**Close helmet with a barred visor, 17th-century cavalry pattern**

**Who needs it and why**
- Reenactors and collectors want a wearable helmet that encloses the whole head, with a barred face guard, a peak over the brow and plates over the neck.
- It is for reenactment bouts and display. It carries no impact rating.

**Volume**
- 600 a year.

**Fit**
- Heads up to 620 mm round.
- The chin fastening adjusts over at least 60 mm.
- No metal fixing bears bare on the scalp.

**Use**
- The wearer opens the front to put it on. Shut, it cannot be knocked off the head.
- The face guard also opens alone, for air.
- Front and face guard each open by at least 60° and stay up without a hand.
- Lifting the face guard takes at most 25 N.
- Moving joints can be retightened with common hand tools.

**Loads when shut**
- A 100 N pull at the lower edge of the face guard opens nothing.
- A 300 N push with the palm on the chin does not drive the front on to the jaw.
- The chin fastening holds a 100 N upward pull on the helmet.
- No opening in the face guard is wider than 35 mm.

**Size and mass**
- At most 4.2 kg complete.
- Shut, it fits a carrying box of 380 × 280 × 370 mm inside (length, width, height).
- Shut, it stands unaided on a table.

**Environment and look**
- Outdoor use in rain and sweat, wiped down afterwards.
- Bright polished outside; no cut edge against the wearer's clothes.

## Design

Positions are measured from the middle of the pivot axis. Left and right are the wearer's.

**1. What the loads mean**
- The visor's lower edge is about 186 mm from the pivots, so a 100 N pull makes 18.6 N m. The chin hook's line passes about 176 mm from the axis and carries about 105 N. The side hook's line passes only about 100 mm away, so it carries about 185 N.
- A 300 N push on the chin, 120 mm below the pivots, makes 36 N m. Two stops at 107 mm share it: 36,000 / 107 / 2 ≈ 170 N each.

**2. Letting the head in and keeping it in**
- A rigid shell would need a neck that the head can pass, and would come off as easily as it goes on. So the neck is narrow, about 156 mm wide inside against 199 mm at the ears, and the whole front swings up.
- Skull, bevor (chin plate), visor and peak share one axis through the temples. Separate axes would need more holes and flat seats, and the gaps between plates would change as they swing.
- Plates follow each other at 2.5 mm: 1.5 mm of sheet and a nominal 1 mm gap. Flat, upright seats round the holes keep both pivots on one line.

**3. Sheet thickness**
- All plates are 1.5 mm DC01 drawing steel. Sheet of 1.2 mm has (1.2/1.5)² = 64 % of the bending strength. Sheet of 2 mm adds a third to the plates, about 1 kg, and breaks the mass limit.

**4. A skull that leaves its die**
- A one-piece dome would lock on its punch, as the neck is narrower than the ears. Two halves pressed sideways come free, and each carries half of the hollow, 6 mm thick comb.
- The comb steps up by 5.5 mm behind the crown. The peak's rib runs over the comb and meets that step, which ends the shared swing at 76°.

**5. Staying up, yet lifting easily**
- A rigidly tightened stack loses its force as leather settles. Two disc springs under each pivot head are pressed from 2.0 to 1.6 mm, 0.2 mm each. At 660 N for 0.225 mm that gives about 590 N. After 0.1 mm of settling, about three quarters remains.
- A 20 mm leather washer lies between skull and bevor. At an assumed friction of 0.38 the pair gives 2 × 590 × 0.38 × 7.1 mm ≈ 3.2 N m, against an estimated 1.8 N m of weight.
- Leather between the other plates too would make the visor heavy to lift. Nylon washers there bring the lift to an estimated 16 N.
- The pivot is 6 mm thick through the moving plates, with an M5 end in the skull. A flat keys that end, so no swing turns the nut. Its shoulder stops 0.8 mm short of the skull, which leaves travel to take up wear.

**6. Latches that a pull cannot open**
- A spring catch could be jarred open. Each hook instead has a bill curved about its own screw, so a pull on the eye runs through the screw and has no lever to turn the hook.
- Both are 3 mm spring steel wire. The chin hook's bow stands 19 mm off the line of pull: 105 × 19 / 2.65 × 1.23 for the bend, plus 15 direct, ≈ 940 MPa. Mild steel would straighten. The side hook's bow stands only 8.8 mm off, which offsets its larger load.
- Wave washers keep the hooks where they are set. Each hook turns on an M4 × 8 button-head screw with a thin nut inside the bevor, as a rivet could not be drawn up again once the joint wears. The side hook pulls 2.2 mm off the sheet, which bends its screw at the thread's root with 185 × 2.2 / 3.0 ≈ 136 MPa, little for a steel screw, as even class 4.6 yields only at 240 MPa.

**7. Face and chin**
- Five bars leave six openings. The widest pair measures 29 mm across. Leaving out a bar would join two openings into one of about 60 mm or more.
- A 1.8 mm ridge stiffens each bar, and a 2 mm bead runs below and behind the openings.
- The bevor shuts against a stud on each side of the skull, not against the jaw.

**8. Neck plates that open with the front**
- One fixed collar would block the swing. The rear plate is riveted to the skull; the front plate hangs on two loose rivets in the bevor and rocks by 6° on the chest.
- Lower edges are rolled under by 290°, which hides the cut steel.

**9. Liner and strap**
- Wool felt, 5 mm thick, is faced with 1 mm of quilted cotton. Pivot ends stand 3 mm proud inside and sink into the felt.
- The liner is glued at crown and back only. Its sides turn up for an 8 mm spanner.
- The leather chin strap has eight holes at 11 mm, a range of 77 mm.

**Making, at 600 a year**
- *Plates:* laser-cut blanks, simple press tools, then trimming, piercing and polishing. This asks for drafted ribs and no undercut along the pull.
- *Skull:* halves TIG welded along the comb, ground flush, and painted black inside, where oil cannot reach under the liner.
- *Visor:* openings are cut after forming, so that the bars stay true.
- *Gorget plates:* pressed with a skirt, which is rolled under at the bench.
- *Pivots and stop studs:* turned from mild steel bar.
- *Eyes:* laser cut from 3 mm mild steel.
- *Hooks:* bent from annealed wire in one plane, then hardened and tempered.
- *Liner and leather:* felt steamed and blocked, cloth sewn on; leather cut on steel-rule dies.
- *Bought:* rivets, M4 screws, M4 and M5 thin nuts, disc springs, wave and nylon washers, buckle.

**Assembly**
1. Weld the skull, drill the nape holes through the rear plate, polish and paint.
2. Peen in the side eye and stop studs; rivet on the rear plate.
3. Rivet the front plate loosely to the bevor; peen the other eye into the visor.
4. Stack bevor, visor and peak over the skull with their washers. Fit pivots and springs, and draw up the nuts on thread-locking compound until the front stays up.
5. Swing the hooks into their eyes, put in their screws and draw up the nuts on thread-locking compound until the hooks stay where they are set. Then raise the front and rivet in the chin straps, as the left one would cover the side hook's nut.
6. Fold the sewn liner in and glue it. Try every movement, then oil the steel.

**Check against the brief**

| Target | Verdict |
|---|---|
| Head 620 mm round | To be tested on wearers; estimated 630 mm inside the liner |
| Strap range 60 mm | Met: 77 mm |
| No bare fixing on the scalp | Met: felt and cloth cover every fixing in the skull above its neck flange |
| Cannot be knocked off | To be tested on wearers |
| Opening 60° | Met: 76°, shared by front and visor |
| Stays up | To be tested, front and visor |
| Visor lift 25 N | To be tested; estimated 16 N |
| Common tools | Met: an 8 mm spanner at the pivots, a 2.5 mm hex key and a 7 mm spanner at the hooks. The front neck plate hangs loose on purpose, so its rivets have nothing to tighten |
| 100 N pull | Met by calculation at the hooks, about 940 MPa at worst, where hardened and tempered spring steel yields at about 1,200, and at the skull's eye, 185 × 9 / 12.5 ≈ 133 MPa, where mild steel yields at 235; the sheet round the eyes to be tested |
| 300 N push | Met by calculation at the studs' 4 mm shanks, 170 × 2.5 / 6.28 ≈ 68 MPa of the 235 that they bear; denting to be tested |
| 100 N on the strap | Leather met: the strap slants about 40° from upright and 14° inwards, so each side pulls 50 / (cos 40° × cos 14°) ≈ 67 N, and 67 N / 22 mm² = 3 MPa, against some 20 MPa for strap leather; buckle to be tested |
| Openings 35 mm | Met: 29 mm |
| 4.2 kg | Met: about 3.6 kg |
| Box 380 × 280 × 370 mm | Met: about 334 × 243 × 333 mm |
| Stands shut | Met: the neck plates touch the table at the front and back ends of the 334 mm length, and the weight lies between, near the pivots |
| Rain and sweat | Missed: the brief counts on wiping alone, and bare steel rusts unless it is oiled too. So a question to the buyer: is an oily cloth after each outing acceptable, or must the plates and their steel fittings all be stainless, which costs more and makes the plates harder to press? Oil must stay off the leather washers at the pivots, or the raised front may drop |
| No cut edge on clothes | Met along the lower edges, which are rolled; the plates' ends at the shoulders rely on polishing to round them |
| Bright polished outside | Met: all seven plates are polished steel |

**Trade-offs accepted**
- The helmet stands only when shut, since it rests partly on the front plate.
- The flat pivot seats narrow the steel to 187 mm inside at the temples.
- The pivots are only M5 where they pass through the skull.
- The drag rests on assumed friction, so each helmet is set by trial at its nuts.

The model below still has plain steel plates. I won't release it until the buyer has settled the steel and the tests named in the table are passed.

design.py (build123d, millimetres) builds the pieces and their assembly, and ends with product, the parts list, where each made piece names the folder of its shop programs. Its other words: bodies: what moves as one, the first standing still; joins: how the copies of a body hold; joints: a tree, each at 0 in the pose drawn; flexible: thin and springy; stops: copies that meet at the end of a range; order: each copy with the way it comes from, and how far; show: about six seconds of the product at work; set: formed after fitting; in_place: wound, tied or threaded where it sits; yearly: how many are made in a year; spec: the ratings, loads, sizes and flows of such a product.

FILE: design.py
"""Close helmet with a barred visor. The plates are built about the middle of the pivot axis, the face towards -Y."""
import math
from functools import cache

from build123d import *


SHEET = 1.5
GAP = 1  # between plates that swing
LAYER = SHEET + GAP
SKULL, BEVOR, VISOR, PEAK = 0, LAYER, 2 * LAYER, 3 * LAYER  # how far each plate's outside lies over its form
PIVOT_Z = 219  # over the floor
SEAT_X, SEAT_R, SEAT_BLEND = 95, 7, 18  # flat, upright seats keep both pivots on one axis
ARM_R = 12  # the end of each arm, round its pivot

# Rows that the head form runs smoothly along: z, front y, widest y, back y, half width,
# keel (sharpens the centre ridge) and drop of the row's front
HEAD = ((96, -20, -28, -36, -42, 26, 0), (91, -47, -28, -5, -16, 26, 0), (86, -66, -25, 18, 4, 26, 0),
        (77, -86, -20, 40, 29, 26, 0), (62, -104, -14, 62, 54, 24, 0), (38, -121, -6, 85, 75, 20, 0),
        (10, -136, 3, 100, 90.5, 16, 0), (-20, -148, 6, 105, 96.5, 14, 0), (-52, -154, -8, 102, 102.5, 14, 0),
        (-83, -155, -15, 92, 100, 15, 2), (-109, -152, -22, 79, 94, 15, 8), (-127, -146, -27, 68, 87.5, 12, 12),
        (-138, -138, -29, 62, 82, 6, 13))
NECK, RIM = (-145, -130, -30, 59, 78, 2, 13), (-217, -202, -55, 112, 122, 0, 0)  # the gorget's cone
FORM = (*HEAD, *(tuple(a + (b - a) * f for a, b in zip(NECK, RIM)) for f in (0, 0.1, 0.25, 0.6, 1, 1.4, 1.8)))
BACK = 14  # behind its widest each row swells by so much, which makes room for the head inside the liner
THROAT_Z, THROAT = -127, 0.3  # below this row the bevor leans back from the form, which opens the gap under the chin
JAW = tuple((z, front + THROAT * max(THROAT_Z - z, 0), *rest) for z, front, *rest in FORM)

# Cut edges are drawn sharp, though polishing rounds them
# Side views are (y, z, corner radius); an arm's runs from its upper edge round to its lower one
SKULL_SIDE = ((-150, 38, 0), (-42, 13, 35), (-44, -70, 100), (-60, -130, 40), (-62, -167, 4), (130 + BACK, -151, 0), (140, 130, 0), (-150, 130, 0))
BEVOR_SIDE = ((-48, -8, 40), (-78, -62, 100), (-116, -110, 25), (-135, -110, 0), (-135, -88, 0), (-175, -88, 0),
              (-175, -182, 0), (-49.5, -166, 4), (-49.5, -130, 60), (-24, -52, 100))
VISOR_SIDE = ((-35, 18, 60), (-170, 107, 0), (-170, -115, 0), (-112, -115, 48), (-62, -58, 100), (-32, -24, 40))
LIP = ((-6, -80, 0), (-6, -91, 0), (3, -91, 8), (28, -111, 10), (46, -111, 0), (46, -80, 0))  # cut from the bevor in front view (x, z)
COMB_Y, COMB_R, COMB_HALF, COMB_ROOT = 4, 113.5, 3, 4
SHOULDER, SHOULDER_AT = 5.5, 113.3  # the comb steps up, so many degrees from the front, and stops the peak squarely
COMB_SWEEP = 12  # behind that shoulder its radius is so much larger, to run on down to the nape

# Visor, in front view (x, z)
VISOR_SET = 0.6  # degrees that it is turned down on the head form, so that its band seats on the chin
CUSP = ((0, -99), (20, -110), (44, -116))  # lower edge of the band
BEAD = ((-5, -73.5), (13, -85.5), (26, -92.5), (40, -95.5), (54, -94), (68, -86.5), (80, -73), (87, -54), (88.5, -34), (85.5, -15), (81, 0))
RIDGES = (((0, -77.5), (0, -30), (0, 67)), ((33, -94), (37, -35), (23, 63)), ((64.5, -89), (68.5, -38), (44, 55)))
BEAD_R, BEAD_H, RIDGE_R, RIDGE_H = 6, 2, 5, 1.8
DRAFT, FLANK = 3, 8  # of every pressed rib
# Openings (across, z, corner radius), each seen and punched from so many degrees round to the side; their upper corners are round
OPENINGS = {0: ((9, -76, 1.5), (9, 18, 8), (27.5, 15, 9), (31.5, -37, 400), (26, -88, 1.5)),
            45: ((-70.5, -91.5, 1.5), (-67, -45, 400), (-56.5, 11, 12), (-32, 9, 12), (-36, -42, 250), (-48.5, -88.5, 1.5)),
            90: ((-112, -82, 1.5), (-106, -42, 400), (-94, 3, 6), (-80.5, 2, 6), (-80, -42, 80))}

# Peak: rows of its own, parallel to the plane of its brim
PEAK_TILT, BRIM_Z, BRIM_LAND = 25, -30, 0.8  # the land blunts the edge that a hand lifts it by
BRIM = ((65, -69, 20, 109, 32, 34, 0), (45, -90.5, 24, 138, 62.5, 39, 0), (25, -111.5, 28, 168, 83.5, 44, 0),
        (5, -133, 30, 193, 95, 48, 0), (-15, -155.5, 30, 216, 101.5, 52, 0), (-35, -179, 28, 235, 102, 55, 0),
        (-55, -202, 26, 254, 103, 58, 0), (-75, -225, 24, 273, 103.5, 62, 0))
PEAK_SIDE = ((-32, 7, 40), (-200, 51, 0), (-200, BRIM_Z, 0), (-16, BRIM_Z, 25))
RIB_R, RIB_TOP, RIB_H, RIB_END_H = 6, 31, 5.6, -0.3  # radius; z of its top; its height there, and at the tip
ROPES, ROPE_PITCH, ROPE_SLANT, ROPE_R, ROPE_RING, ROPE_DEPTH = 10, 7, 35, 2.5, 13, 0.35

# Gorget plates
LAP = 0.1
REAR, FRONT = SKULL + LAP + SHEET, BEVOR + 2 * LAP + SHEET
GORGET_TOP, BORDER = -146, 29  # z where the cone starts; from the step to the lower edge
GORGET_EDGE = (-230, -219, -208, -206, -210, -218.5, -218.5, -218.5, -218.5)  # z every 30 degrees, from -30 to 210
STEP_R, STEP_RUN, BORDER_RUN, COVE_R, WALL = 2.5, 2.8, 18, 1, 82  # WALL: the steepest slope that leaves the die
ROLL_R, ROLL_RISE, ROLL_RUN, ROLL = 3, 55, 1, 290  # the edge is rolled under by so many degrees, which hides the cut
FRONT_SIDE = ((-230, -230, 0), (-47, -230, 0), (-42, -165, 50), (-42, -151, 3), (-230, -171, 0))
REAR_SIDE = ((-48, -152, 2), (-48, -190, 3), (-39, -190, 2), (-39, -230, 0), (130 + BACK, -230, 0), (130 + BACK, -131, 0))
STUDS, STUD_PITCH, STUD_IN = 7, 26, 25  # ornamental border rivets of a plate, degrees apart, length of sheet beyond them
CORNER_AT, CORNER_HOLE, CORNER_LIFT = (-79, -162), 4.5, 3  # the front plate rocks on two loose rivets: (y, z), its holes, their heads over the bevor
NAPE_AT = ((-20, -157), (68, -149))  # the rear plate's; the hind pair bears the helmet as it stands

# Rivets and pivots; domes are (diameter, height)
RIVET_D, RIVET_HOLE, RIVET_HEAD = 4, 4.2, (7, 2.4)
SLACK = 0.1  # under the flat heads, which in truth are drawn down on to the curved plates
PIVOT_D, PIVOT_HOLE, PIVOT_HEAD, PIVOT_RIM = 6, 6.2, (20, 2.5), 0.5
# A pivot ends in an M5 spigot with a flat, which keys it in the skull, so that no swing turns its nut
SPIGOT_D, SPIGOT_L, PITCH, THREAD, LEAD_IN, FLAT = 5, 5.3, 0.8, 4, 0.5, 1.8  # FLAT: from the axis
KEY_R = SPIGOT_D / 2 + 0.1
KEYHOLE = ((-KEY_R, -KEY_R, 2.5), (KEY_R, -KEY_R, 2.5), (KEY_R, FLAT + 0.1, 1), (-KEY_R, FLAT + 0.1, 1))
NUT_FLATS, NUT_H = 8, 2.5  # ISO 4035, on thread-locking compound; it sets the drag, and takes up wear
# Two DIN 2093 disc springs in series under each head press with 590 N; drawn unloaded, into head and peak
DISC_OD, DISC_ID, DISC_T, DISC_H, SPRING_GAP = 12.5, 6.2, 0.7, 1, 1.6
# Washers are (bore, outside, thickness). Leather on the skull holds the raised front with 3.2 N m against 1.8 of weight;
# nylon between the other plates lets the visor lift with 16 N
FRICTION, SQUEEZE, NYLON = (PIVOT_HOLE, 20, 1.2), 0.1, (6.4, 12, GAP)
STOP_AT, STOP_HEAD, STOP_H, STOP_PEEN = (-36, -100.3), (7, 1), 3.5, (6, 1.4)  # a stud on each side of the skull, which the bevor shuts against

# Hooks: the bill is an arc about the screw, so a pull cannot turn it out of the eye
WIRE, WIRE_CHAMFER, REACH, BOW_R, LOOP_R, LOOP = 3, 0.5, 38, 6, 3.6, 275  # LOOP: degrees round the screw
CHIN_BILL = (28, 24)  # degrees past the eye, and before it
SIDE_BILL = (26, 5)  # it bears twice the pull, so its eye lies close to the bow
WAVE, WAVE_GAP = (4.3, 9, 0.5), 0.7  # DIN 137 under each hook keeps it set; the nut is drawn up until the hook drags
# Each hook turns on an ISO 7380 button-head screw: its head is (diameter, height), its socket (flats, depth)
SCREW_D, SCREW_L, SCREW_HEAD, SCREW_SOCKET = 4, 8, (7.6, 2.2), (2.5, 1.3)
HOOK_NUT = (7, 2.2, SCREW_D)  # ISO 4035, on thread-locking compound: flats, height and bore
CHIN_AT, CHIN_AIM = (47, -138), -29  # (x, z) of the screw, on the wearer's right; degrees from upright to the eye
SIDE_AT, SIDE_AIM = (-68, -141), -70  # (y, z), on the left
EYE_D, EYE_T, EYE_HOLE, TENON, EYE_PEEN = 9, 3, 5, 5, (5, 7, 1.4)  # the flat tenon keeps an eye from turning
EYE_SLOT = (EYE_T + 0.2, TENON + 0.2)

# Liner: wool felt faced with quilted cotton, in two panels that cover the skull from brow to neck, over all nuts and most rivets.
# Their side views (y, z) lie square to the brow
FELT, CLOTH, LINER_TILT, SEAM_Z = 5, 1, 10, -8
LINER_SHIFT = (-1, 0.5, 0.5)  # of each side: it bears at crown and back, and rides on the nuts and rivets at temple and ear
CROWN, NAPE = ((-150, SEAM_Z), (150, 120)), ((-34, -138), (150, SEAM_Z))

# Chin strap and buckle, for 330 to 405 round the jaw from rivet to rivet
# Its ends are drawn flat, though they follow the skull's hollow round their rivets
STRAP_AT, STRAP_SLANT, STRAP_W, LEATHER, STRAP_END = (-9, -60), 40, 16, 2, 8
CHEEK_R, CHIN_R, STRAP_TURN, STRAP_RUN, BILLET = 30, 45, 14, 68, 58
BELT_HEAD, STRAP_SINK = (9, 1), 0.3  # the flat rivet heads that bear on leather, and how far they are drawn into it
FOLD_R, FOLD_BACK, FOLD_RUN, FOLD_TAB = 3, 25, 7.5, 22
BUCKLE_HALF, BUCKLE_ARCH, BUCKLE_WIRE, TONGUE_D, TONGUE_SLANT, TONGUE_ROOM = 12, 8.4, 3, 2, 45, 5
TONGUE_HOLES, TONGUE_HOLE, TONGUE_AT, TONGUE_PITCH = 8, 5, 39, 11  # TONGUE_AT: the tightest, before the middle

HOOK_LIFT = WAVE_GAP + WIRE / 2
PIVOT_L = SPRING_GAP + PEAK + SHEET + NUT_H + LEAD_IN
PEEN_GRIP, STRAP_GRIP = SHEET + 1.5 * SLACK, SHEET + SLACK + LEATHER - STRAP_SINK
HOOK_SHANK = math.sqrt((REACH - BOW_R) ** 2 - (BOW_R + LOOP_R) ** 2)
BOW_TURN = 90 + math.degrees(math.atan2(BOW_R + LOOP_R, HOOK_SHANK))
ON_FLOOR, HANGING = (Align.CENTER, Align.CENTER, Align.MIN), (Align.CENTER, Align.CENTER, Align.MAX)


# ---- The forms that the plates lie on

def row_at(rows, v):
    """The row at v, on the cubic B-spline that the rows control."""
    i = min(int(v), len(rows) - 4)
    t = v - i
    shares = (1 - t) ** 3, 3 * t**3 - 6 * t * t + 4, 3 * (t + t * t - t**3) + 1, t**3
    return [sum(s * size for s, size in zip(shares, column)) / 6 for column in zip(*rows[i:i + 4])]


def level(rows, z):
    """The v of the row at height z."""
    v = 0
    for k in range(1, 24):
        step = (len(rows) - 3) / 2**k
        v += step * (row_at(rows, v + step)[0] > z)
    return v


def point(rows, angle, v):
    """A point of an egg-shaped row, from 0 degrees in front to 180 behind; round the pivot it blends into the seat."""
    z, front, widest, back, half, keel, drop = row_at(rows, v)
    s, c = math.sin(math.radians(angle)), math.cos(math.radians(angle))
    x, y = (half + keel) * s - keel, ((front + back) * c * c + (front - back) * c) / 2 + widest * s * s
    y, z = y + BACK * min(c, 0) ** 2, z - drop * c
    away = max(math.hypot(y, z) - SEAT_R, 0) / SEAT_BLEND
    return Vector(x + (SEAT_X - x) / (1 + away**4), y, z)


def frame(rows, angle, v, lift):
    """That point raised by lift, the way down the form there, and the way out of it."""
    p = point(rows, angle, v)
    down = (point(rows, angle, v + 0.001) - p).normalized()
    out = down.cross(point(rows, angle + 0.01, v) - p).normalized()
    return p + out * lift, down, out


@cache
def body(lift, top=90, bottom=-178, rows=FORM, step=2):
    """The left half of a form grown by lift, lofted a little past the centre plane."""
    v0, v1, sections = level(rows, top), level(rows, bottom), []
    count = round(5 * (v1 - v0))
    for i in range(count + 1):
        points = [frame(rows, angle, v0 + (v1 - v0) * i / count, lift)[0] for angle in range(-6, 187, step)]
        a, b = points[0], points[-1]
        if i in (0, count):  # flat ends
            points = [Vector(p.X, p.Y, a.Z + (b.Z - a.Z) * (p.Y - a.Y) / (b.Y - a.Y)) for p in points]
        sections.append(Wire([Edge.make_spline(points, parameters=list(range(len(points)))), Edge.make_line(b, a)]))
    return Solid.make_loft(sections)


@cache
def visor_body(depth=0):
    return body(VISOR - depth, 76, -122).rotate(Axis.X, VISOR_SET)


def peak_body(depth=0):
    return body(PEAK - depth, 37, -44, BRIM)


def facing(at, out):
    return Plane(at, x_dir=Vector(0, 0, 1).cross(out), z_dir=out)


def spot(solid, x=None, y=None, z=0):
    """The tangent plane where a solid is met from the front at (x, z), or from the left at (y, z)."""
    ray = Axis((x, -300, z), (0, 1, 0)) if y is None else Axis((300, y, z), (-1, 0, 0))
    return facing(*solid.find_intersection_points(ray)[0])


def flipped(v):
    return Vector(-v.X, v.Y, v.Z)


def pair(plane):
    """A place on the left, and the same on the right."""
    return [plane, facing(flipped(plane.origin), flipped(plane.z_dir))]


def outline(corners, arm=False):
    """A side view with rounded corners; an arm's closes round the pivot."""
    points = [Vector(c[:2]) for c in corners]
    if arm:
        upper, lower = (p.normalized().rotate(Axis.Z, way * math.degrees(math.acos(ARM_R / p.length))) * ARM_R
                        for p, way in ((points[0], -1), (points[-1], 1)))
        points = [upper, *points, lower]
    with BuildSketch() as view:
        with BuildLine():
            Polyline(points, close=not arm)
            if arm:
                TangentArc(lower, upper, tangent=lower - points[-2])
        make_face()
        for y, z, radius in corners:
            if radius:
                fillet(view.vertices().sort_by_distance((y, z, 0))[0], radius)
    return view.face()


def plate(form, side_view, both=False):
    """The sheet between a form's outside and inside, trimmed to a side view: its left half, or both."""
    outside, inside = form(0), form(SHEET)
    with BuildPart() as sheet:
        with BuildSketch(Plane.YZ):
            add(side_view)
        extrude(amount=130, both=both)
        add(outside, mode=Mode.INTERSECT)
        add(inside, mode=Mode.SUBTRACT)
    return sheet.part


def whole(half):
    with BuildPart() as piece:
        add(half)
        split(bisect_by=Plane.YZ)
        mirror(about=Plane.YZ)
    return piece.part


def pierced(blank, rivets=(), pivots=(), corners=(), eye=None):
    with BuildPart() as piece:
        add(blank)
        for places, diameter in ((rivets, RIVET_HOLE), (pivots, PIVOT_HOLE), (corners, CORNER_HOLE)):
            if places:
                with Locations(*places):
                    Cylinder(diameter / 2, 14, mode=Mode.SUBTRACT)
        if eye:
            with Locations(eye):
                Box(*EYE_SLOT, 14, mode=Mode.SUBTRACT)
    return piece.part


def comb_arc(radius, depth, start=0, arc=360, wider=0):
    """A round-edged disc, or a sector of it that starts so many degrees up and back from the front, and curves wider from there."""
    centre = Vector(0, COMB_Y, 0) + Vector(0, wider, 0).rotate(Axis.X, -start)
    with BuildPart() as disc:
        with BuildSketch(Plane(origin=centre).rotated((-start, 0, 0))):
            SlotOverall(2 * (radius + wider - depth), 2 * (COMB_HALF - depth), rotation=90)
            split(bisect_by=Plane.XZ)
        revolve(axis=Axis(centre, (-1, 0, 0)), revolution_arc=arc)
    return disc.part


@cache
def skull_form(depth):
    """The dome with its comb, at depth under the skull's outside."""
    dome = body(SKULL - depth, step=3)
    comb = comb_arc(COMB_R, depth) + comb_arc(COMB_R + SHOULDER, depth, SHOULDER_AT + math.degrees(depth / COMB_R), 135, COMB_SWEEP)
    with BuildPart() as form:
        add([comb, dome])
        fillet(new_edges(dome, comb, combined=form.part), COMB_ROOT + depth)
    return form.part


def bevor_form(depth):
    return body(BEVOR - depth, 30, rows=JAW)


def rib_section(radius):
    """Round on top, with flanks that run down along x with draft."""
    with BuildSketch() as section:
        with BuildLine():
            crown = CenterArc((0, 0), radius, 90 + DRAFT, 180 - 2 * DRAFT)
            Polyline(crown @ 0, crown @ 0 - (crown % 0) * FLANK, crown @ 1 + (crown % 1) * FLANK, crown @ 1)
        make_face()
    return section.face()


@cache
def rib_planes(view, sunk, fade=0):
    """Sections of a rib, sunk under the visor along a curve in front view, with x to the back; its upper end dives by fade."""
    curve = Edge.make_spline([Vector(x, 0, z) for x, z in view])
    places = [spot(visor_body(), x=p.X, z=p.Z) for p in (curve @ (i / 14) for i in range(15))]
    path = Edge.make_spline([p.origin - p.z_dir * (sunk + fade * (p is places[-1])) for p in places])
    return [Plane(path @ t, x_dir=(path % t).cross(Vector(0, 1, 0)).cross(path % t), z_dir=path % t) for t in (i / 20 for i in range(21))]


@cache
def visor_form(depth):
    """The face with the bead round its openings and a ridge on each bar."""
    ribs = [(rib_planes(BEAD, BEAD_R - BEAD_H, fade=3), BEAD_R), *((rib_planes(ridge, RIDGE_R - RIDGE_H), RIDGE_R) for ridge in RIDGES)]
    with BuildPart() as form:
        add(visor_body(depth))
        for planes, radius in ribs:
            with BuildSketch(*planes):
                add(rib_section(radius - depth))
            loft()
    return form.part


@cache
def peak_form(depth):
    """The brim with its hollow rib, which is roped on the outside."""
    brim = whole(peak_body(depth))
    top, tip = (spot(peak_body(), x=0, z=z).origin for z in (RIB_TOP, BRIM_Z))
    out = (tip - top).cross(Vector(1, 0, 0)).normalized()
    top, tip = top + out * (RIB_H - RIB_R), tip + out * (RIB_END_H - RIB_R)
    axis = Plane(top, x_dir=-out, z_dir=tip - top)
    with BuildPart() as form:
        with BuildSketch(axis.offset(-10)):
            add(rib_section(RIB_R - depth))
        extrude(amount=(tip - top).length + 16)
        if not depth:
            with Locations(axis), Locations([(ROPE_RING + ROPE_DEPTH - RIB_R - ROPE_R, 0, ROPE_PITCH * (i + 1.3)) for i in range(ROPES)]):
                Torus(ROPE_RING, ROPE_R, rotation=(-ROPE_SLANT, 0, 0), mode=Mode.SUBTRACT)
        add(brim)
    return form.part


def gorget_line(angle, lift, depth=0, rolled=True):
    """The gorget's section at an angle, at depth under its outside: cone, step, border and edge, which is a skirt until it is rolled."""
    at, down, out = frame(FORM, angle, level(FORM, NECK[0] - 20), lift)
    edge_z = row_at([(z,) for z in GORGET_EDGE], min(abs(angle), 180) / 30)[0]
    top, edge = ((point(FORM, angle, level(FORM, z)) - at).dot(down) for z in (GORGET_TOP, edge_z))
    fall = WALL + math.degrees(math.asin(down.Z))
    curl = ROLL if rolled else ROLL_RISE + fall
    skirt = math.radians(ROLL - curl) * (ROLL_R - SHEET / 2)
    bends = (STEP_R, -fall, STEP_RUN), (COVE_R, fall, BORDER_RUN), (COVE_R, ROLL_RISE, ROLL_RUN), (ROLL_R, -curl, skirt)
    with BuildLine() as section:
        last = Line((top, -depth), (edge - BORDER, -depth))
        for radius, turn, run in bends:
            last = JernArc(last @ 1, last % 1, radius + math.copysign(depth, turn), turn)
            if run:
                last = Line(last @ 1, last @ 1 + (last % 1) * run)
    return Plane(at, x_dir=down, z_dir=down.cross(out)) * section.wire()


def gorget(lift, angles, side_view, rolled):
    lines = [[gorget_line(angle, lift, depth, rolled) for depth in (0, SHEET)] for angle in angles]
    cone = Solid.make_loft([Wire([*a.edges(), *b.edges(), Edge.make_line(a @ 0, b @ 0), Edge.make_line(a @ 1, b @ 1)]) for a, b in lines])
    with BuildPart() as half:
        with BuildSketch(Plane.YZ):
            add(side_view)
        extrude(amount=130)
        add(cone, mode=Mode.INTERSECT)
    return whole(half.part)


# ---- Where the rivets, hooks and eyes sit

def studs(lift, middle):
    """The border rivets, evenly spaced to both sides of the middle one."""
    places = []
    for angle in (abs(middle - i * STUD_PITCH) for i in range(STUDS // 2 + 1)):
        line = gorget_line(angle, lift)
        at = line.position_at(line.length - STUD_IN, PositionMode.LENGTH)
        places += pair(facing(at, frame(FORM, angle, level(FORM, at.Z), 0)[2]))
    return places[1:]


def latch(screw, aim, half_form):
    """The plane of a hook on its screw, the foot of its eye on the other plate, with x along the bill, and the height of the eye's hole."""
    swing = Plane(screw.location * Pos(0, 0, HOOK_LIFT) * Rot(0, 0, aim))
    hole = swing.from_local_coords((0, REACH))
    side = flipped if hole.X < 0 else Vector
    foot = side(half_form.closest_points(side(hole))[0])
    out = (hole - foot).normalized()
    return swing, Plane(foot, x_dir=out.cross(swing.x_dir).cross(out), z_dir=out), round((hole - foot).length, 1)


def seats(lift):
    return pair(Plane.YZ.offset(SEAT_X + lift))


CHIN_SCREW = pair(spot(bevor_form(0), x=CHIN_AT[0], z=CHIN_AT[1]))[1]
SIDE_SCREW = spot(bevor_form(0), None, *SIDE_AT)
CHIN_HOOK, VISOR_EYE, VISOR_EYE_H = latch(CHIN_SCREW, CHIN_AIM, visor_body())
SIDE_HOOK, SKULL_EYE, SKULL_EYE_H = latch(SIDE_SCREW, SIDE_AIM, body(SKULL))
CORNERS = pair(spot(bevor_form(0), None, *CORNER_AT))
NAPES = [place for at in NAPE_AT for place in pair(spot(body(SKULL), None, *at).offset(LAP + SHEET))]
STRAP_RIVETS, STOPS = (pair(spot(body(SKULL), None, *at)) for at in (STRAP_AT, STOP_AT))
FRONT_STUDS, REAR_STUDS = studs(FRONT, 0), studs(REAR, 180)
STRAP_X = STRAP_RIVETS[0].origin.X - SHEET - SLACK - LEATHER / 2

# ---- The pieces

@cache
def skull_half():
    blank = plate(skull_form, outline(SKULL_SIDE))
    with BuildPart() as half:
        add(blank)
        with BuildSketch(Plane.YZ):
            add(outline(KEYHOLE))
        extrude(amount=130, mode=Mode.SUBTRACT)
    return pierced(half.part, [*NAPES[::2], STRAP_RIVETS[0], STOPS[0]])


def make_skull_left():
    return pierced(skull_half(), eye=SKULL_EYE)


def make_skull_right():
    return skull_half().mirror(Plane.YZ)


def make_bevor():
    blank = plate(bevor_form, outline(BEVOR_SIDE, arm=True))
    with BuildPart() as half:
        add(blank)
        with BuildSketch(Plane.XZ):
            add(outline(LIP))
        extrude(amount=200, mode=Mode.SUBTRACT)
    return pierced(whole(half.part), [CHIN_SCREW, SIDE_SCREW, *CORNERS], seats(BEVOR))

def make_visor():
    blank = plate(visor_form, outline(VISOR_SIDE, arm=True))
    with BuildPart() as half:
        add(blank)
        with BuildSketch(Plane.XZ):
            with BuildLine():
                notch = ThreePointArc(*CUSP)
                Polyline(notch @ 1, (-5, CUSP[2][1]), (-5, CUSP[0][1]), notch @ 0)
            make_face()
        extrude(amount=200, mode=Mode.SUBTRACT)
        for angle, corners in OPENINGS.items():
            with BuildSketch(Plane.XZ.rotated((0, 0, angle))):
                add(outline(corners))
            extrude(amount=200, mode=Mode.SUBTRACT)
    return pierced(whole(half.part), pivots=seats(VISOR), eye=VISOR_EYE)


def make_peak():
    blank, rim = plate(peak_form, outline(PEAK_SIDE, arm=True), both=True), section(peak_form(0), Plane.XY.offset(BRIM_Z + BRIM_LAND))
    with BuildPart() as peak:
        add(blank)
        extrude(rim, amount=80, both=True, mode=Mode.INTERSECT)
    return pierced(peak.part, pivots=seats(PEAK))


def make_front_gorget(rolled=True):
    return pierced(gorget(FRONT, range(-6, 109, 6), outline(FRONT_SIDE), rolled), FRONT_STUDS, corners=CORNERS)


def make_rear_gorget(rolled=True):
    return pierced(gorget(REAR, range(66, 187, 6), outline(REAR_SIDE), rolled), NAPES + REAR_STUDS)


def make_pin(head, shank, grip, tail, neck=0):
    """A shank with a dome at each end; the head's stands on a neck of its own diameter."""
    top, bottom = (0, neck + head[1]), (0, -grip - tail[1])
    corners = [(head[0] / 2, neck)] * bool(neck) + [(head[0] / 2, 0), (shank / 2, 0), (shank / 2, -grip), (tail[0] / 2, -grip)]
    with BuildPart() as pin:
        with BuildSketch(Plane.XZ):
            with BuildLine():
                TangentArc(top, corners[0], tangent=(1, 0))
                Polyline(corners)
                TangentArc(bottom, corners[-1], tangent=(1, 0))
                Line(top, bottom)
            make_face()
        revolve(axis=Axis.Z)
    return pin.part


def make_pivot():
    with BuildPart() as pivot:
        with BuildSketch(Plane.XZ):
            with BuildLine():
                dome = TangentArc((0, PIVOT_RIM + PIVOT_HEAD[1]), (PIVOT_HEAD[0] / 2, PIVOT_RIM), tangent=(1, 0))
                Polyline(dome @ 1, (PIVOT_HEAD[0] / 2, 0), (PIVOT_D / 2, 0), (PIVOT_D / 2, SPIGOT_L - PIVOT_L),
                         (SPIGOT_D / 2, SPIGOT_L - PIVOT_L), (SPIGOT_D / 2, -PIVOT_L), (0, -PIVOT_L), dome @ 0)
            make_face()
        revolve(axis=Axis.Z)
        chamfer(pivot.faces().sort_by(Axis.Z)[0].edges(), LEAD_IN)
        with Locations((0, FLAT + PIVOT_D / 2, -PIVOT_L)):
            Box(PIVOT_D, PIVOT_D, SPIGOT_L, align=ON_FLOOR, mode=Mode.SUBTRACT)
    return pivot.part


def make_disc_spring():
    with BuildPart() as disc:
        with BuildSketch(Plane.XZ):
            Polygon((DISC_OD / 2, 0), (DISC_OD / 2, DISC_T), (DISC_ID / 2, DISC_H), (DISC_ID / 2, DISC_H - DISC_T), align=None)
        revolve(axis=Axis.Z)
    return disc.part


def make_nut(flats=NUT_FLATS, height=NUT_H, bore=SPIGOT_D):
    with BuildPart() as nut:
        with BuildSketch():
            RegularPolygon(flats / 2, 6, major_radius=False)
        extrude(amount=height)
        Hole(bore / 2)
    return nut.part


def make_hook_screw():
    with BuildPart() as screw:
        with BuildSketch(Plane.XZ):
            with BuildLine():
                dome = TangentArc((0, SCREW_HEAD[1]), (SCREW_HEAD[0] / 2, 0), tangent=(1, 0))
                Polyline(dome @ 1, (SCREW_D / 2, 0), (SCREW_D / 2, -SCREW_L), (0, -SCREW_L), dome @ 0)
            make_face()
        revolve(axis=Axis.Z)
        with BuildSketch(Plane.XY.offset(SCREW_HEAD[1])):
            RegularPolygon(SCREW_SOCKET[0] / 2, 6, major_radius=False)
        extrude(amount=-SCREW_SOCKET[1], mode=Mode.SUBTRACT)
    return screw.part


def make_rivet(grip):
    return make_pin(RIVET_HEAD, RIVET_D, grip + SLACK, RIVET_HEAD)


def make_stop_stud():
    return make_pin(STOP_HEAD, RIVET_D, PEEN_GRIP, STOP_PEEN, neck=STOP_H)


def eye_view(height, tenon):
    with BuildSketch() as view:
        Rectangle(TENON, tenon, align=HANGING[1:])
        Rectangle(EYE_D, height, align=ON_FLOOR[1:])
        with Locations((0, height)):
            Circle(EYE_D / 2)
            Circle(EYE_HOLE / 2, mode=Mode.SUBTRACT)
    return view.face()


def make_eye(height):
    view = eye_view(height, PEEN_GRIP)
    with BuildPart() as eye:
        with Locations((0, 0, -PEEN_GRIP)):
            Box(*EYE_PEEN, align=HANGING)
        fillet(eye.edges().filter_by(lambda edge: edge.center().Z < -PEEN_GRIP - 0.1), 1)
        with BuildSketch(Plane.YZ):
            add(view)
        extrude(amount=EYE_T / 2, both=True)
    return eye.part


def make_visor_eye():
    return make_eye(VISOR_EYE_H)


def make_skull_eye():
    return make_eye(SKULL_EYE_H)


def make_washer(bore, outside, thickness):
    with BuildPart() as washer:
        Cylinder(outside / 2, thickness, align=ON_FLOOR)
        Hole(bore / 2)
    return washer.part


def make_friction_washer():
    return make_washer(*FRICTION)


def hook_start(past):
    """The tip of a bill that ends so many degrees past the eye, and the way the wire runs from there."""
    return Vector(0, REACH).rotate(Axis.Z, -past), Vector(-1, 0).rotate(Axis.Z, -past)


def hook(past, before):
    tip, heading = hook_start(past)
    with BuildPart() as wire:
        with BuildLine():
            bill = JernArc(tip, heading, REACH, past + before)
            bow = JernArc(bill @ 1, bill % 1, BOW_R, BOW_TURN)
            shank = Line(bow @ 1, bow @ 1 + (bow % 1) * HOOK_SHANK)
            JernArc(shank @ 1, shank % 1, LOOP_R, -LOOP)
        with BuildSketch(Plane(tip, z_dir=heading)):
            Circle(WIRE / 2)
        sweep()
        chamfer(wire.faces().filter_by(GeomType.PLANE).edges(), WIRE_CHAMFER)
    return wire.part


def make_chin_hook():
    return hook(*CHIN_BILL)


def make_side_hook():
    return hook(*SIDE_BILL)


def liner_form(depth):
    return body(SKULL - SHEET - depth).translate(LINER_SHIFT).rotate(Axis.X, LINER_TILT)


def panel(view, depth, thickness):
    """A layer of the liner. The cloth is drawn smooth, and without the hems that are turned over the felt's edges"""
    (low, high), outside, inside = view, liner_form(depth), liner_form(depth + thickness)
    with BuildPart() as half:
        with BuildSketch(Plane.YZ), Locations(low):
            Rectangle(high[0] - low[0], high[1] - low[1], align=Align.MIN)
        extrude(amount=130)
        add(outside, mode=Mode.INTERSECT)
        add(inside, mode=Mode.SUBTRACT)
    return whole(half.part)


def make_crown_pad():
    return panel(CROWN, 0, FELT)


def make_nape_pad():
    return panel(NAPE, 0, FELT)


def make_crown_lining():
    return panel(CROWN, FELT, CLOTH)


def make_nape_lining():
    return panel(NAPE, FELT, CLOTH)


def strap_course(billet):
    """A strap's middle from its rivet, as (radius, degrees, straight run); the buckle strap folds back round the buckle's bar."""
    turn = math.radians(STRAP_TURN)
    run = STRAP_RUN - (not billet) * (LEATHER + BELT_HEAD[1] - STRAP_SINK) / math.cos(turn)
    flat = STRAP_X - CHEEK_R + (CHEEK_R - CHIN_R) * math.cos(turn) - run * math.sin(turn)
    course = [(CHEEK_R, -STRAP_TURN, run), (CHIN_R, STRAP_TURN - 90, flat + billet * BILLET)]
    return course if billet else [*course, (FOLD_R, -180 - FOLD_BACK, FOLD_RUN), (FOLD_R, FOLD_BACK, FOLD_TAB)]


def strap_line(billet):
    with BuildLine() as line:
        last = Line((STRAP_X, STRAP_END), (STRAP_X, -STRAP_END))
        for radius, turn, run in strap_course(billet):
            last = JernArc(last @ 1, last % 1, radius, turn)
            last = Line(last @ 1, last @ 1 + (last % 1) * run)
    return line.wire()


CHIN_Y, TAB_END = strap_line(False).bounding_box().min.Y, strap_line(False) @ 1
FOLD_RIVET = Plane((TAB_END.X - STRAP_END, CHIN_Y - LEATHER / 2 + STRAP_SINK, 0), z_dir=(0, -1, 0))
FOLD_GRIP = TAB_END.Y - CHIN_Y + LEATHER - 2 * STRAP_SINK
FOLD_L = FOLD_R * math.radians(180 + 2 * FOLD_BACK) + FOLD_RUN + FOLD_TAB  # from the buckle's bar to the strap's end
TONGUE_SLOT = (FOLD_L + TONGUE_ROOM, FOLD_L - math.pi * FOLD_R - TONGUE_ROOM)  # from that end


def strap(billet):
    line = strap_line(billet)
    with BuildPart() as band:
        with BuildSketch(Plane.XZ.offset(-STRAP_END)), Locations((STRAP_X, 0)):
            Rectangle(LEATHER, STRAP_W)
        sweep(path=line)
        with Locations(Plane.YZ.offset(STRAP_X)):
            Cylinder(RIVET_HOLE / 2, 2 * LEATHER, mode=Mode.SUBTRACT)
        if billet:
            with Locations(Plane.XZ.offset(LEATHER - CHIN_Y)), Locations([(TONGUE_AT - i * TONGUE_PITCH, 0) for i in range(TONGUE_HOLES)]):
                Cylinder(TONGUE_HOLE / 2, 3 * LEATHER, mode=Mode.SUBTRACT)
        else:
            with Locations(FOLD_RIVET):
                Cylinder(RIVET_HOLE / 2, 3 * FOLD_GRIP, mode=Mode.SUBTRACT)
            slot = line.trim(*(1 - end / line.length for end in TONGUE_SLOT))
            with BuildSketch(Plane(slot @ 0, x_dir=(0, 0, 1), z_dir=slot % 0)):
                Rectangle(TONGUE_D + 1, LEATHER + 1)
            sweep(path=slot, mode=Mode.SUBTRACT)
    return band.part


def make_buckle_strap():
    return strap(False)


def make_billet():
    return strap(True)


def make_buckle():
    inner = STRAP_W / 2 + 0.5
    ends = [(-BUCKLE_HALF, -BUCKLE_ARCH), (0, 0), (BUCKLE_HALF, -BUCKLE_ARCH)]
    with BuildPart() as buckle:
        with BuildSketch(Plane.XY.offset(inner), Plane.XY.offset(-inner - BUCKLE_WIRE)):
            SlotArc(Edge.make_three_point_arc(*ends), BUCKLE_WIRE + 1.5)
        extrude(amount=BUCKLE_WIRE)
        with Locations(ends[::2]):
            Cylinder(BUCKLE_WIRE / 2, 2 * inner)
        Cylinder(FOLD_R - LEATHER / 2, 2 * inner)
    return buckle.part


def make_buckle_tongue():
    """Its eye turns on the buckle's centre bar."""
    eye = FOLD_R - LEATHER / 2 + TONGUE_D / 2 + 0.1
    with BuildPart() as tongue:
        Torus(eye, TONGUE_D / 2)
        with Locations(Plane((0, 0, 0), z_dir=Vector(-1, 0).rotate(Axis.Z, TONGUE_SLANT)).offset(eye)):
            Cylinder(TONGUE_D / 2 - 0.1, BUCKLE_HALF + BUCKLE_WIRE - eye, align=ON_FLOOR)
    return tongue.part


UP = Pos(0, 0, PIVOT_Z)
LINED = UP * Rot(-LINER_TILT, 0, 0)
SLUNG = UP * Pos(0, *STRAP_AT) * Rot(90 - STRAP_SLANT, 0, 0)

if __name__ == "__main__":
    pivot, disc, nut, stop = make_pivot(), make_disc_spring(), make_nut(), make_stop_stud()
    friction, nylon, wave = make_friction_washer(), make_washer(*NYLON), make_washer(*WAVE)
    stud, gorget_rivet, corner_rivet = (make_rivet(grip) for grip in (SHEET, 2 * SHEET + LAP, SHEET + CORNER_LIFT))
    hook_screw, hook_nut = make_hook_screw(), make_nut(*HOOK_NUT)
    strap_rivet = make_pin(RIVET_HEAD, RIVET_D, STRAP_GRIP, BELT_HEAD)
    assembly = Compound(children=[
        UP * make_skull_left(),  # Skull left-1
        UP * make_skull_right(),  # Skull right-1
        UP * make_bevor(),  # Bevor-1
        UP * make_visor(),  # Visor-1
        UP * Rot(-PEAK_TILT, 0, 0) * make_peak(),  # Peak-1
        UP * make_front_gorget(),  # Front gorget-1
        UP * make_rear_gorget(),  # Rear gorget-1
        *[UP * p.location * pivot for p in seats(PEAK + SPRING_GAP)],  # Pivot
        *[UP * p.location * Rot(turn, 0, 0) * Pos(0, 0, -DISC_H) * disc for turn in (0, 180) for p in seats(PEAK + SPRING_GAP / 2)],  # Disc spring
        *[UP * p.location * friction for p in seats(SKULL - SQUEEZE)],  # Friction washer
        *[UP * p.location * nylon for lift in (BEVOR, VISOR) for p in seats(lift)],  # Nylon washer
        *[UP * p.location * nut for p in seats(SKULL - SHEET - NUT_H)],  # Pivot nut
        *[UP * p.location * stop for p in STOPS],  # Stop stud
        UP * CHIN_HOOK.location * make_chin_hook(),  # Chin hook-1
        UP * SIDE_HOOK.location * make_side_hook(),  # Side hook-1
        *[UP * p.offset(WAVE_GAP - WAVE[2]).location * wave for p in (CHIN_SCREW, SIDE_SCREW)],  # Wave washer
        *[UP * p.offset(WIRE / 2).location * hook_screw for p in (CHIN_HOOK, SIDE_HOOK)],  # Hook screw
        *[UP * p.offset(-SHEET - 2 * SLACK - HOOK_NUT[1]).location * hook_nut for p in (CHIN_SCREW, SIDE_SCREW)],  # Hook nut
        UP * VISOR_EYE.location * make_visor_eye(),  # Visor eye-1
        UP * SKULL_EYE.location * make_skull_eye(),  # Skull eye-1
        *[UP * p.offset(CORNER_LIFT).location * corner_rivet for p in CORNERS],  # Corner rivet
        *[UP * p.location * gorget_rivet for p in NAPES],  # Gorget rivet
        *[UP * p.location * stud for p in FRONT_STUDS + REAR_STUDS],  # Border rivet
        LINED * make_crown_pad(),  # Crown pad-1
        LINED * make_nape_pad(),  # Nape pad-1
        LINED * make_crown_lining(),  # Crown lining-1
        LINED * make_nape_lining(),  # Nape lining-1
        SLUNG * make_buckle_strap(),  # Buckle strap-1
        SLUNG * Rot(0, 180, 0) * make_billet(),  # Billet-1
        SLUNG * Pos(0, CHIN_Y + FOLD_R) * make_buckle(),  # Buckle-1
        SLUNG * Pos(0, CHIN_Y + FOLD_R) * make_buckle_tongue(),  # Buckle tongue-1
        SLUNG * FOLD_RIVET.location * make_pin(BELT_HEAD, RIVET_D, FOLD_GRIP, BELT_HEAD),  # Buckle rivet-1
        *[UP * p.location * strap_rivet for p in STRAP_RIVETS],  # Strap rivet
    ])

SWING, HOOK_OPEN, ROCK = 76, 100, 6


def named(name, *numbers):
    return [f"{name}-{n}" for n in numbers]


def made(name, material="steel DC01", finish="polished steel", **more):
    return {name: {"folder": name.lower().replace(" ", "_"), "material": material, "finish": finish, **more}}


def rivet(grip):
    return {"bought": f"RIVET {RIVET_D}x{grip + SLACK:g}", "finish": "steel"}


def hinge(name, on, at, axis, **more):
    return {"name": name, "type": "hinge", "on": on, "moves": name, "at": at + UP.position, "axis": axis, **more}


def put(copies, way, travel=30, **more):
    return {"put": copies, "from": way, "travel": travel, **more}


def set_in(name, first, places, travel=15):
    """One step a copy, each from outside along its own axis."""
    return [put(named(name, first + i), p.z_dir, travel) for i, p in enumerate(places)]


def from_inside(name, places):
    return [put(named(name, n), -p.z_dir) for n, p in enumerate(places, 1)]


def swung_in(copy, swing):
    return put([copy], swing.z_dir, turn={"at": swing.origin + UP.position, "axis": swing.z_dir, "angle": HOOK_OPEN})


PIVOTS, FORWARD = Vector(0, 0, 0), (0, -1, 0)
HALVES, PADS, LININGS = ("Skull left-1", "Skull right-1"), ("Crown pad-1", "Nape pad-1"), ("Crown lining-1", "Nape lining-1")
BUCKLE = {"bought": "centre-bar strap buckle 16 mm, brass", "material": "brass", "finish": "brass"}
product = {
    "name": "Close helmet",
    "yearly": 600,
    "pieces": {
        **made("Skull left", inside="black paint"), **made("Skull right", inside="black paint"), **made("Bevor"), **made("Visor"), **made("Peak"),
        **made("Front gorget"), **made("Rear gorget"), **made("Chin hook", "spring steel"), **made("Side hook", "spring steel"),
        **made("Pivot", "mild steel S235"), **made("Stop stud", "mild steel S235", set=True),
        **made("Visor eye", "mild steel S235", set=True), **made("Skull eye", "mild steel S235", set=True),
        **made("Crown pad", "felt", "#37322c felt"), **made("Nape pad", "felt", "#37322c felt"),
        **made("Crown lining", "fabric", "#37322c fabric"), **made("Nape lining", "fabric", "#37322c fabric"),
        **made("Buckle strap", "leather", "#33241a leather"), **made("Billet", "leather", "#33241a leather"),
        **made("Friction washer", "leather", "#33241a leather"),
        "Buckle": {**BUCKLE, "grams": 9}, "Buckle tongue": {**BUCKLE, "grams": 1},
        "Disc spring": {"bought": "disc spring DIN 2093 A, 12.5 x 6.2 x 0.7, 660 N", "material": "spring steel 51CrV4",
                        "finish": "phosphated, dark grey", "grams": 0.51, "flexible": True},
        "Nylon washer": {"bought": "plastic washer M6, 6.4 x 12 x 1, thin, nylon", "material": "pa66", "finish": "white nylon", "grams": 0.09},
        "Pivot nut": {"bought": "ISO4035 M5", "finish": "zinc steel"},
        "Wave washer": {"bought": "DIN137 M4", "finish": "steel"},
        "Hook screw": {"bought": "ISO7380 M4x8", "material": "steel", "finish": "zinc steel", "grams": 1},
        "Hook nut": {"bought": "ISO4035 M4", "finish": "zinc steel"},
        "Gorget rivet": rivet(2 * SHEET + LAP),
        "Corner rivet": rivet(SHEET + CORNER_LIFT), "Border rivet": rivet(SHEET),
        "Strap rivet": {"bought": "flat-head belt rivet 4 x 8, head 9, as set", "material": "steel", "finish": "steel", "grams": 1, "set": True},
        "Buckle rivet": {"bought": "double-cap leather rivet 4 x 6, caps 9, as set", "material": "brass", "finish": "brass", "grams": 1, "set": True},
    },
    "bodies": {
        "skull": HALVES, "bevor": ["Bevor-1", *named("Corner rivet", 1, 2), *named("Hook screw", 1, 2), *named("Hook nut", 1, 2),
                  *named("Wave washer", 1, 2)],
        "gorget": ["Front gorget-1", *named("Border rivet", *range(1, STUDS + 1))],
        "visor": ["Visor-1", "Visor eye-1"], "peak": ["Peak-1"], "chin hook": ["Chin hook-1"], "side hook": ["Side hook-1"],
    },
    "joins": [
        [*HALVES, "weld"],  # TIG butt seam along the comb, ground flush
        ["Visor eye-1", "Visor-1", "stake"], ["Skull eye-1", "Skull left-1", "stake"],
        *[[stud, half, "stake"] for stud, half in zip(named("Stop stud", 1, 2), HALVES)],
        *[[lining, pad, "sew"] for lining, pad in zip(LININGS, PADS)], [*LININGS, "sew"],
        *[[pad, half, "glue"] for pad in PADS for half in HALVES],  # at crown and back only: the sides turn up, for a spanner on the nuts
    ],
    "joints": [
        # The three plates share one swing: the peak meets the comb's shoulder when their angles add up to SWING
        hinge("bevor", "skull", PIVOTS, (-1, 0, 0), range=[0, SWING], after={"side hook": HOOK_OPEN}, holds_by=["Bevor-1", "Friction washer-1"],
              lifted=True),  # opened in the hands or on the head, as the helmet stands on the front plate
        hinge("visor", "bevor", PIVOTS, (-1, 0, 0), range=[0, SWING], after={"chin hook": HOOK_OPEN}, holds_by=["Visor-1", "Nylon washer-1"]),
        hinge("peak", "visor", PIVOTS, (-1, 0, 0), range=[0, SWING], holds_by=["Peak-1", "Disc spring-1"]),
        # The front plate hangs down on the bevor's flange, and rides up on the chest, or on the table as here
        hinge("gorget", "bevor", CORNERS[0].offset(CORNER_LIFT - SHEET / 2).origin, (-1, 0, 0), range=[-ROCK, 0], holds_by="load", lifted=True),
        hinge("chin hook", "bevor", CHIN_HOOK.origin, CHIN_HOOK.z_dir, range=[-25, 117], holds_by=["Chin hook-1", "Wave washer-1"]),
        hinge("side hook", "bevor", SIDE_HOOK.origin, SIDE_HOOK.z_dir, range=[-6, 170], holds_by=["Side hook-1", "Wave washer-2"]),
    ],
    "stops": [
        {"joint": "bevor", "at": 0, "between": ["Bevor-1", "Stop stud-1"]},
        *[{"joint": "gorget", "at": end, "between": ["Front gorget-1", "Bevor-1"]} for end in (-ROCK, 0)],
        {"joint": "visor", "at": 0, "between": ["Visor-1", "Bevor-1"]},
        {"joint": "peak", "at": 0, "between": ["Peak-1", "Visor-1"]},  # on the ends of the ridges, which also lift it
        *[{"joint": joint, "at": SWING, "between": ["Peak-1", "Skull left-1"]} for joint in ("bevor", "visor", "peak")],
    ],

    "order": [
        {"put": ["Skull left-1"]}, put(["Skull right-1"], (-1, 0, 0)), *set_in("Skull eye", 1, [SKULL_EYE]), *set_in("Stop stud", 1, STOPS),
        {"group": "rear plate", "steps": [{"put": ["Rear gorget-1"]}, *set_in("Border rivet", STUDS + 1, REAR_STUDS)]},
        {"put": ["@rear plate"], "path": [(0, 14, 5), (0, 160, 20)]}, *set_in("Gorget rivet", 1, NAPES),
        {"group": "chin", "steps": [
            {"put": ["Bevor-1"]}, put(["Front gorget-1"], FORWARD, 140),
            *set_in("Corner rivet", 1, CORNERS), *set_in("Border rivet", 1, FRONT_STUDS)]},
        # The washers are slid in between the arms and lined up with a drift; here each goes on before its plate
        *set_in("Friction washer", 1, seats(SKULL)), put(["@chin"], (0, -1, 0.1), 160),
        {"group": "face", "steps": [{"put": ["Visor-1"]}, *set_in("Visor eye", 1, [VISOR_EYE])]},
        *set_in("Nylon washer", 1, seats(BEVOR)), put(["@face"], FORWARD, 200),
        *set_in("Nylon washer", 3, seats(VISOR)), put(["Peak-1"], (0, -1, 0.5), 200),
        *set_in("Disc spring", 1, 2 * seats(PEAK)), *set_in("Pivot", 1, seats(PEAK), 25), *from_inside("Pivot nut", seats(SKULL)),
        *set_in("Wave washer", 1, [CHIN_SCREW, SIDE_SCREW]), swung_in("Chin hook-1", CHIN_HOOK), swung_in("Side hook-1", SIDE_HOOK),
        *set_in("Hook screw", 1, [CHIN_SCREW, SIDE_SCREW]), *from_inside("Hook nut", [CHIN_SCREW, SIDE_SCREW]),
        # The straps follow, as the left one would cover the side hook's nut
        # The buckle is riveted into its strap at the bench, and comes in with it
        put(["Buckle-1", "Buckle tongue-1"], (0, 0, -1), 120), {"put": ["Buckle strap-1"], "in_place": "threaded"},
        put(["Buckle rivet-1"], (0, -1, -1)), {"put": ["Billet-1"], "in_place": "threaded"}, *from_inside("Strap rivet", STRAP_RIVETS),
        *[{"put": [copy], "in_place": "opened"} for copy in PADS + LININGS],  # the sewn liner goes in folded
    ],
    "show": [
        {"move": {"chin hook": HOOK_OPEN}, "seconds": 0.6}, {"move": {"visor": 70}, "seconds": 1.2}, {"move": {"visor": 0}, "seconds": 1},
        {"move": {"chin hook": 0, "side hook": HOOK_OPEN}, "seconds": 0.6}, {"move": {"bevor": 70, "gorget": -ROCK}, "seconds": 1.3},
        {"move": {"bevor": 0, "gorget": 0}, "seconds": 1.1}, {"move": {"side hook": 0}, "seconds": 0.5},
    ],
    "spec": {"size": [245, None, None], "grams": 4100},
}
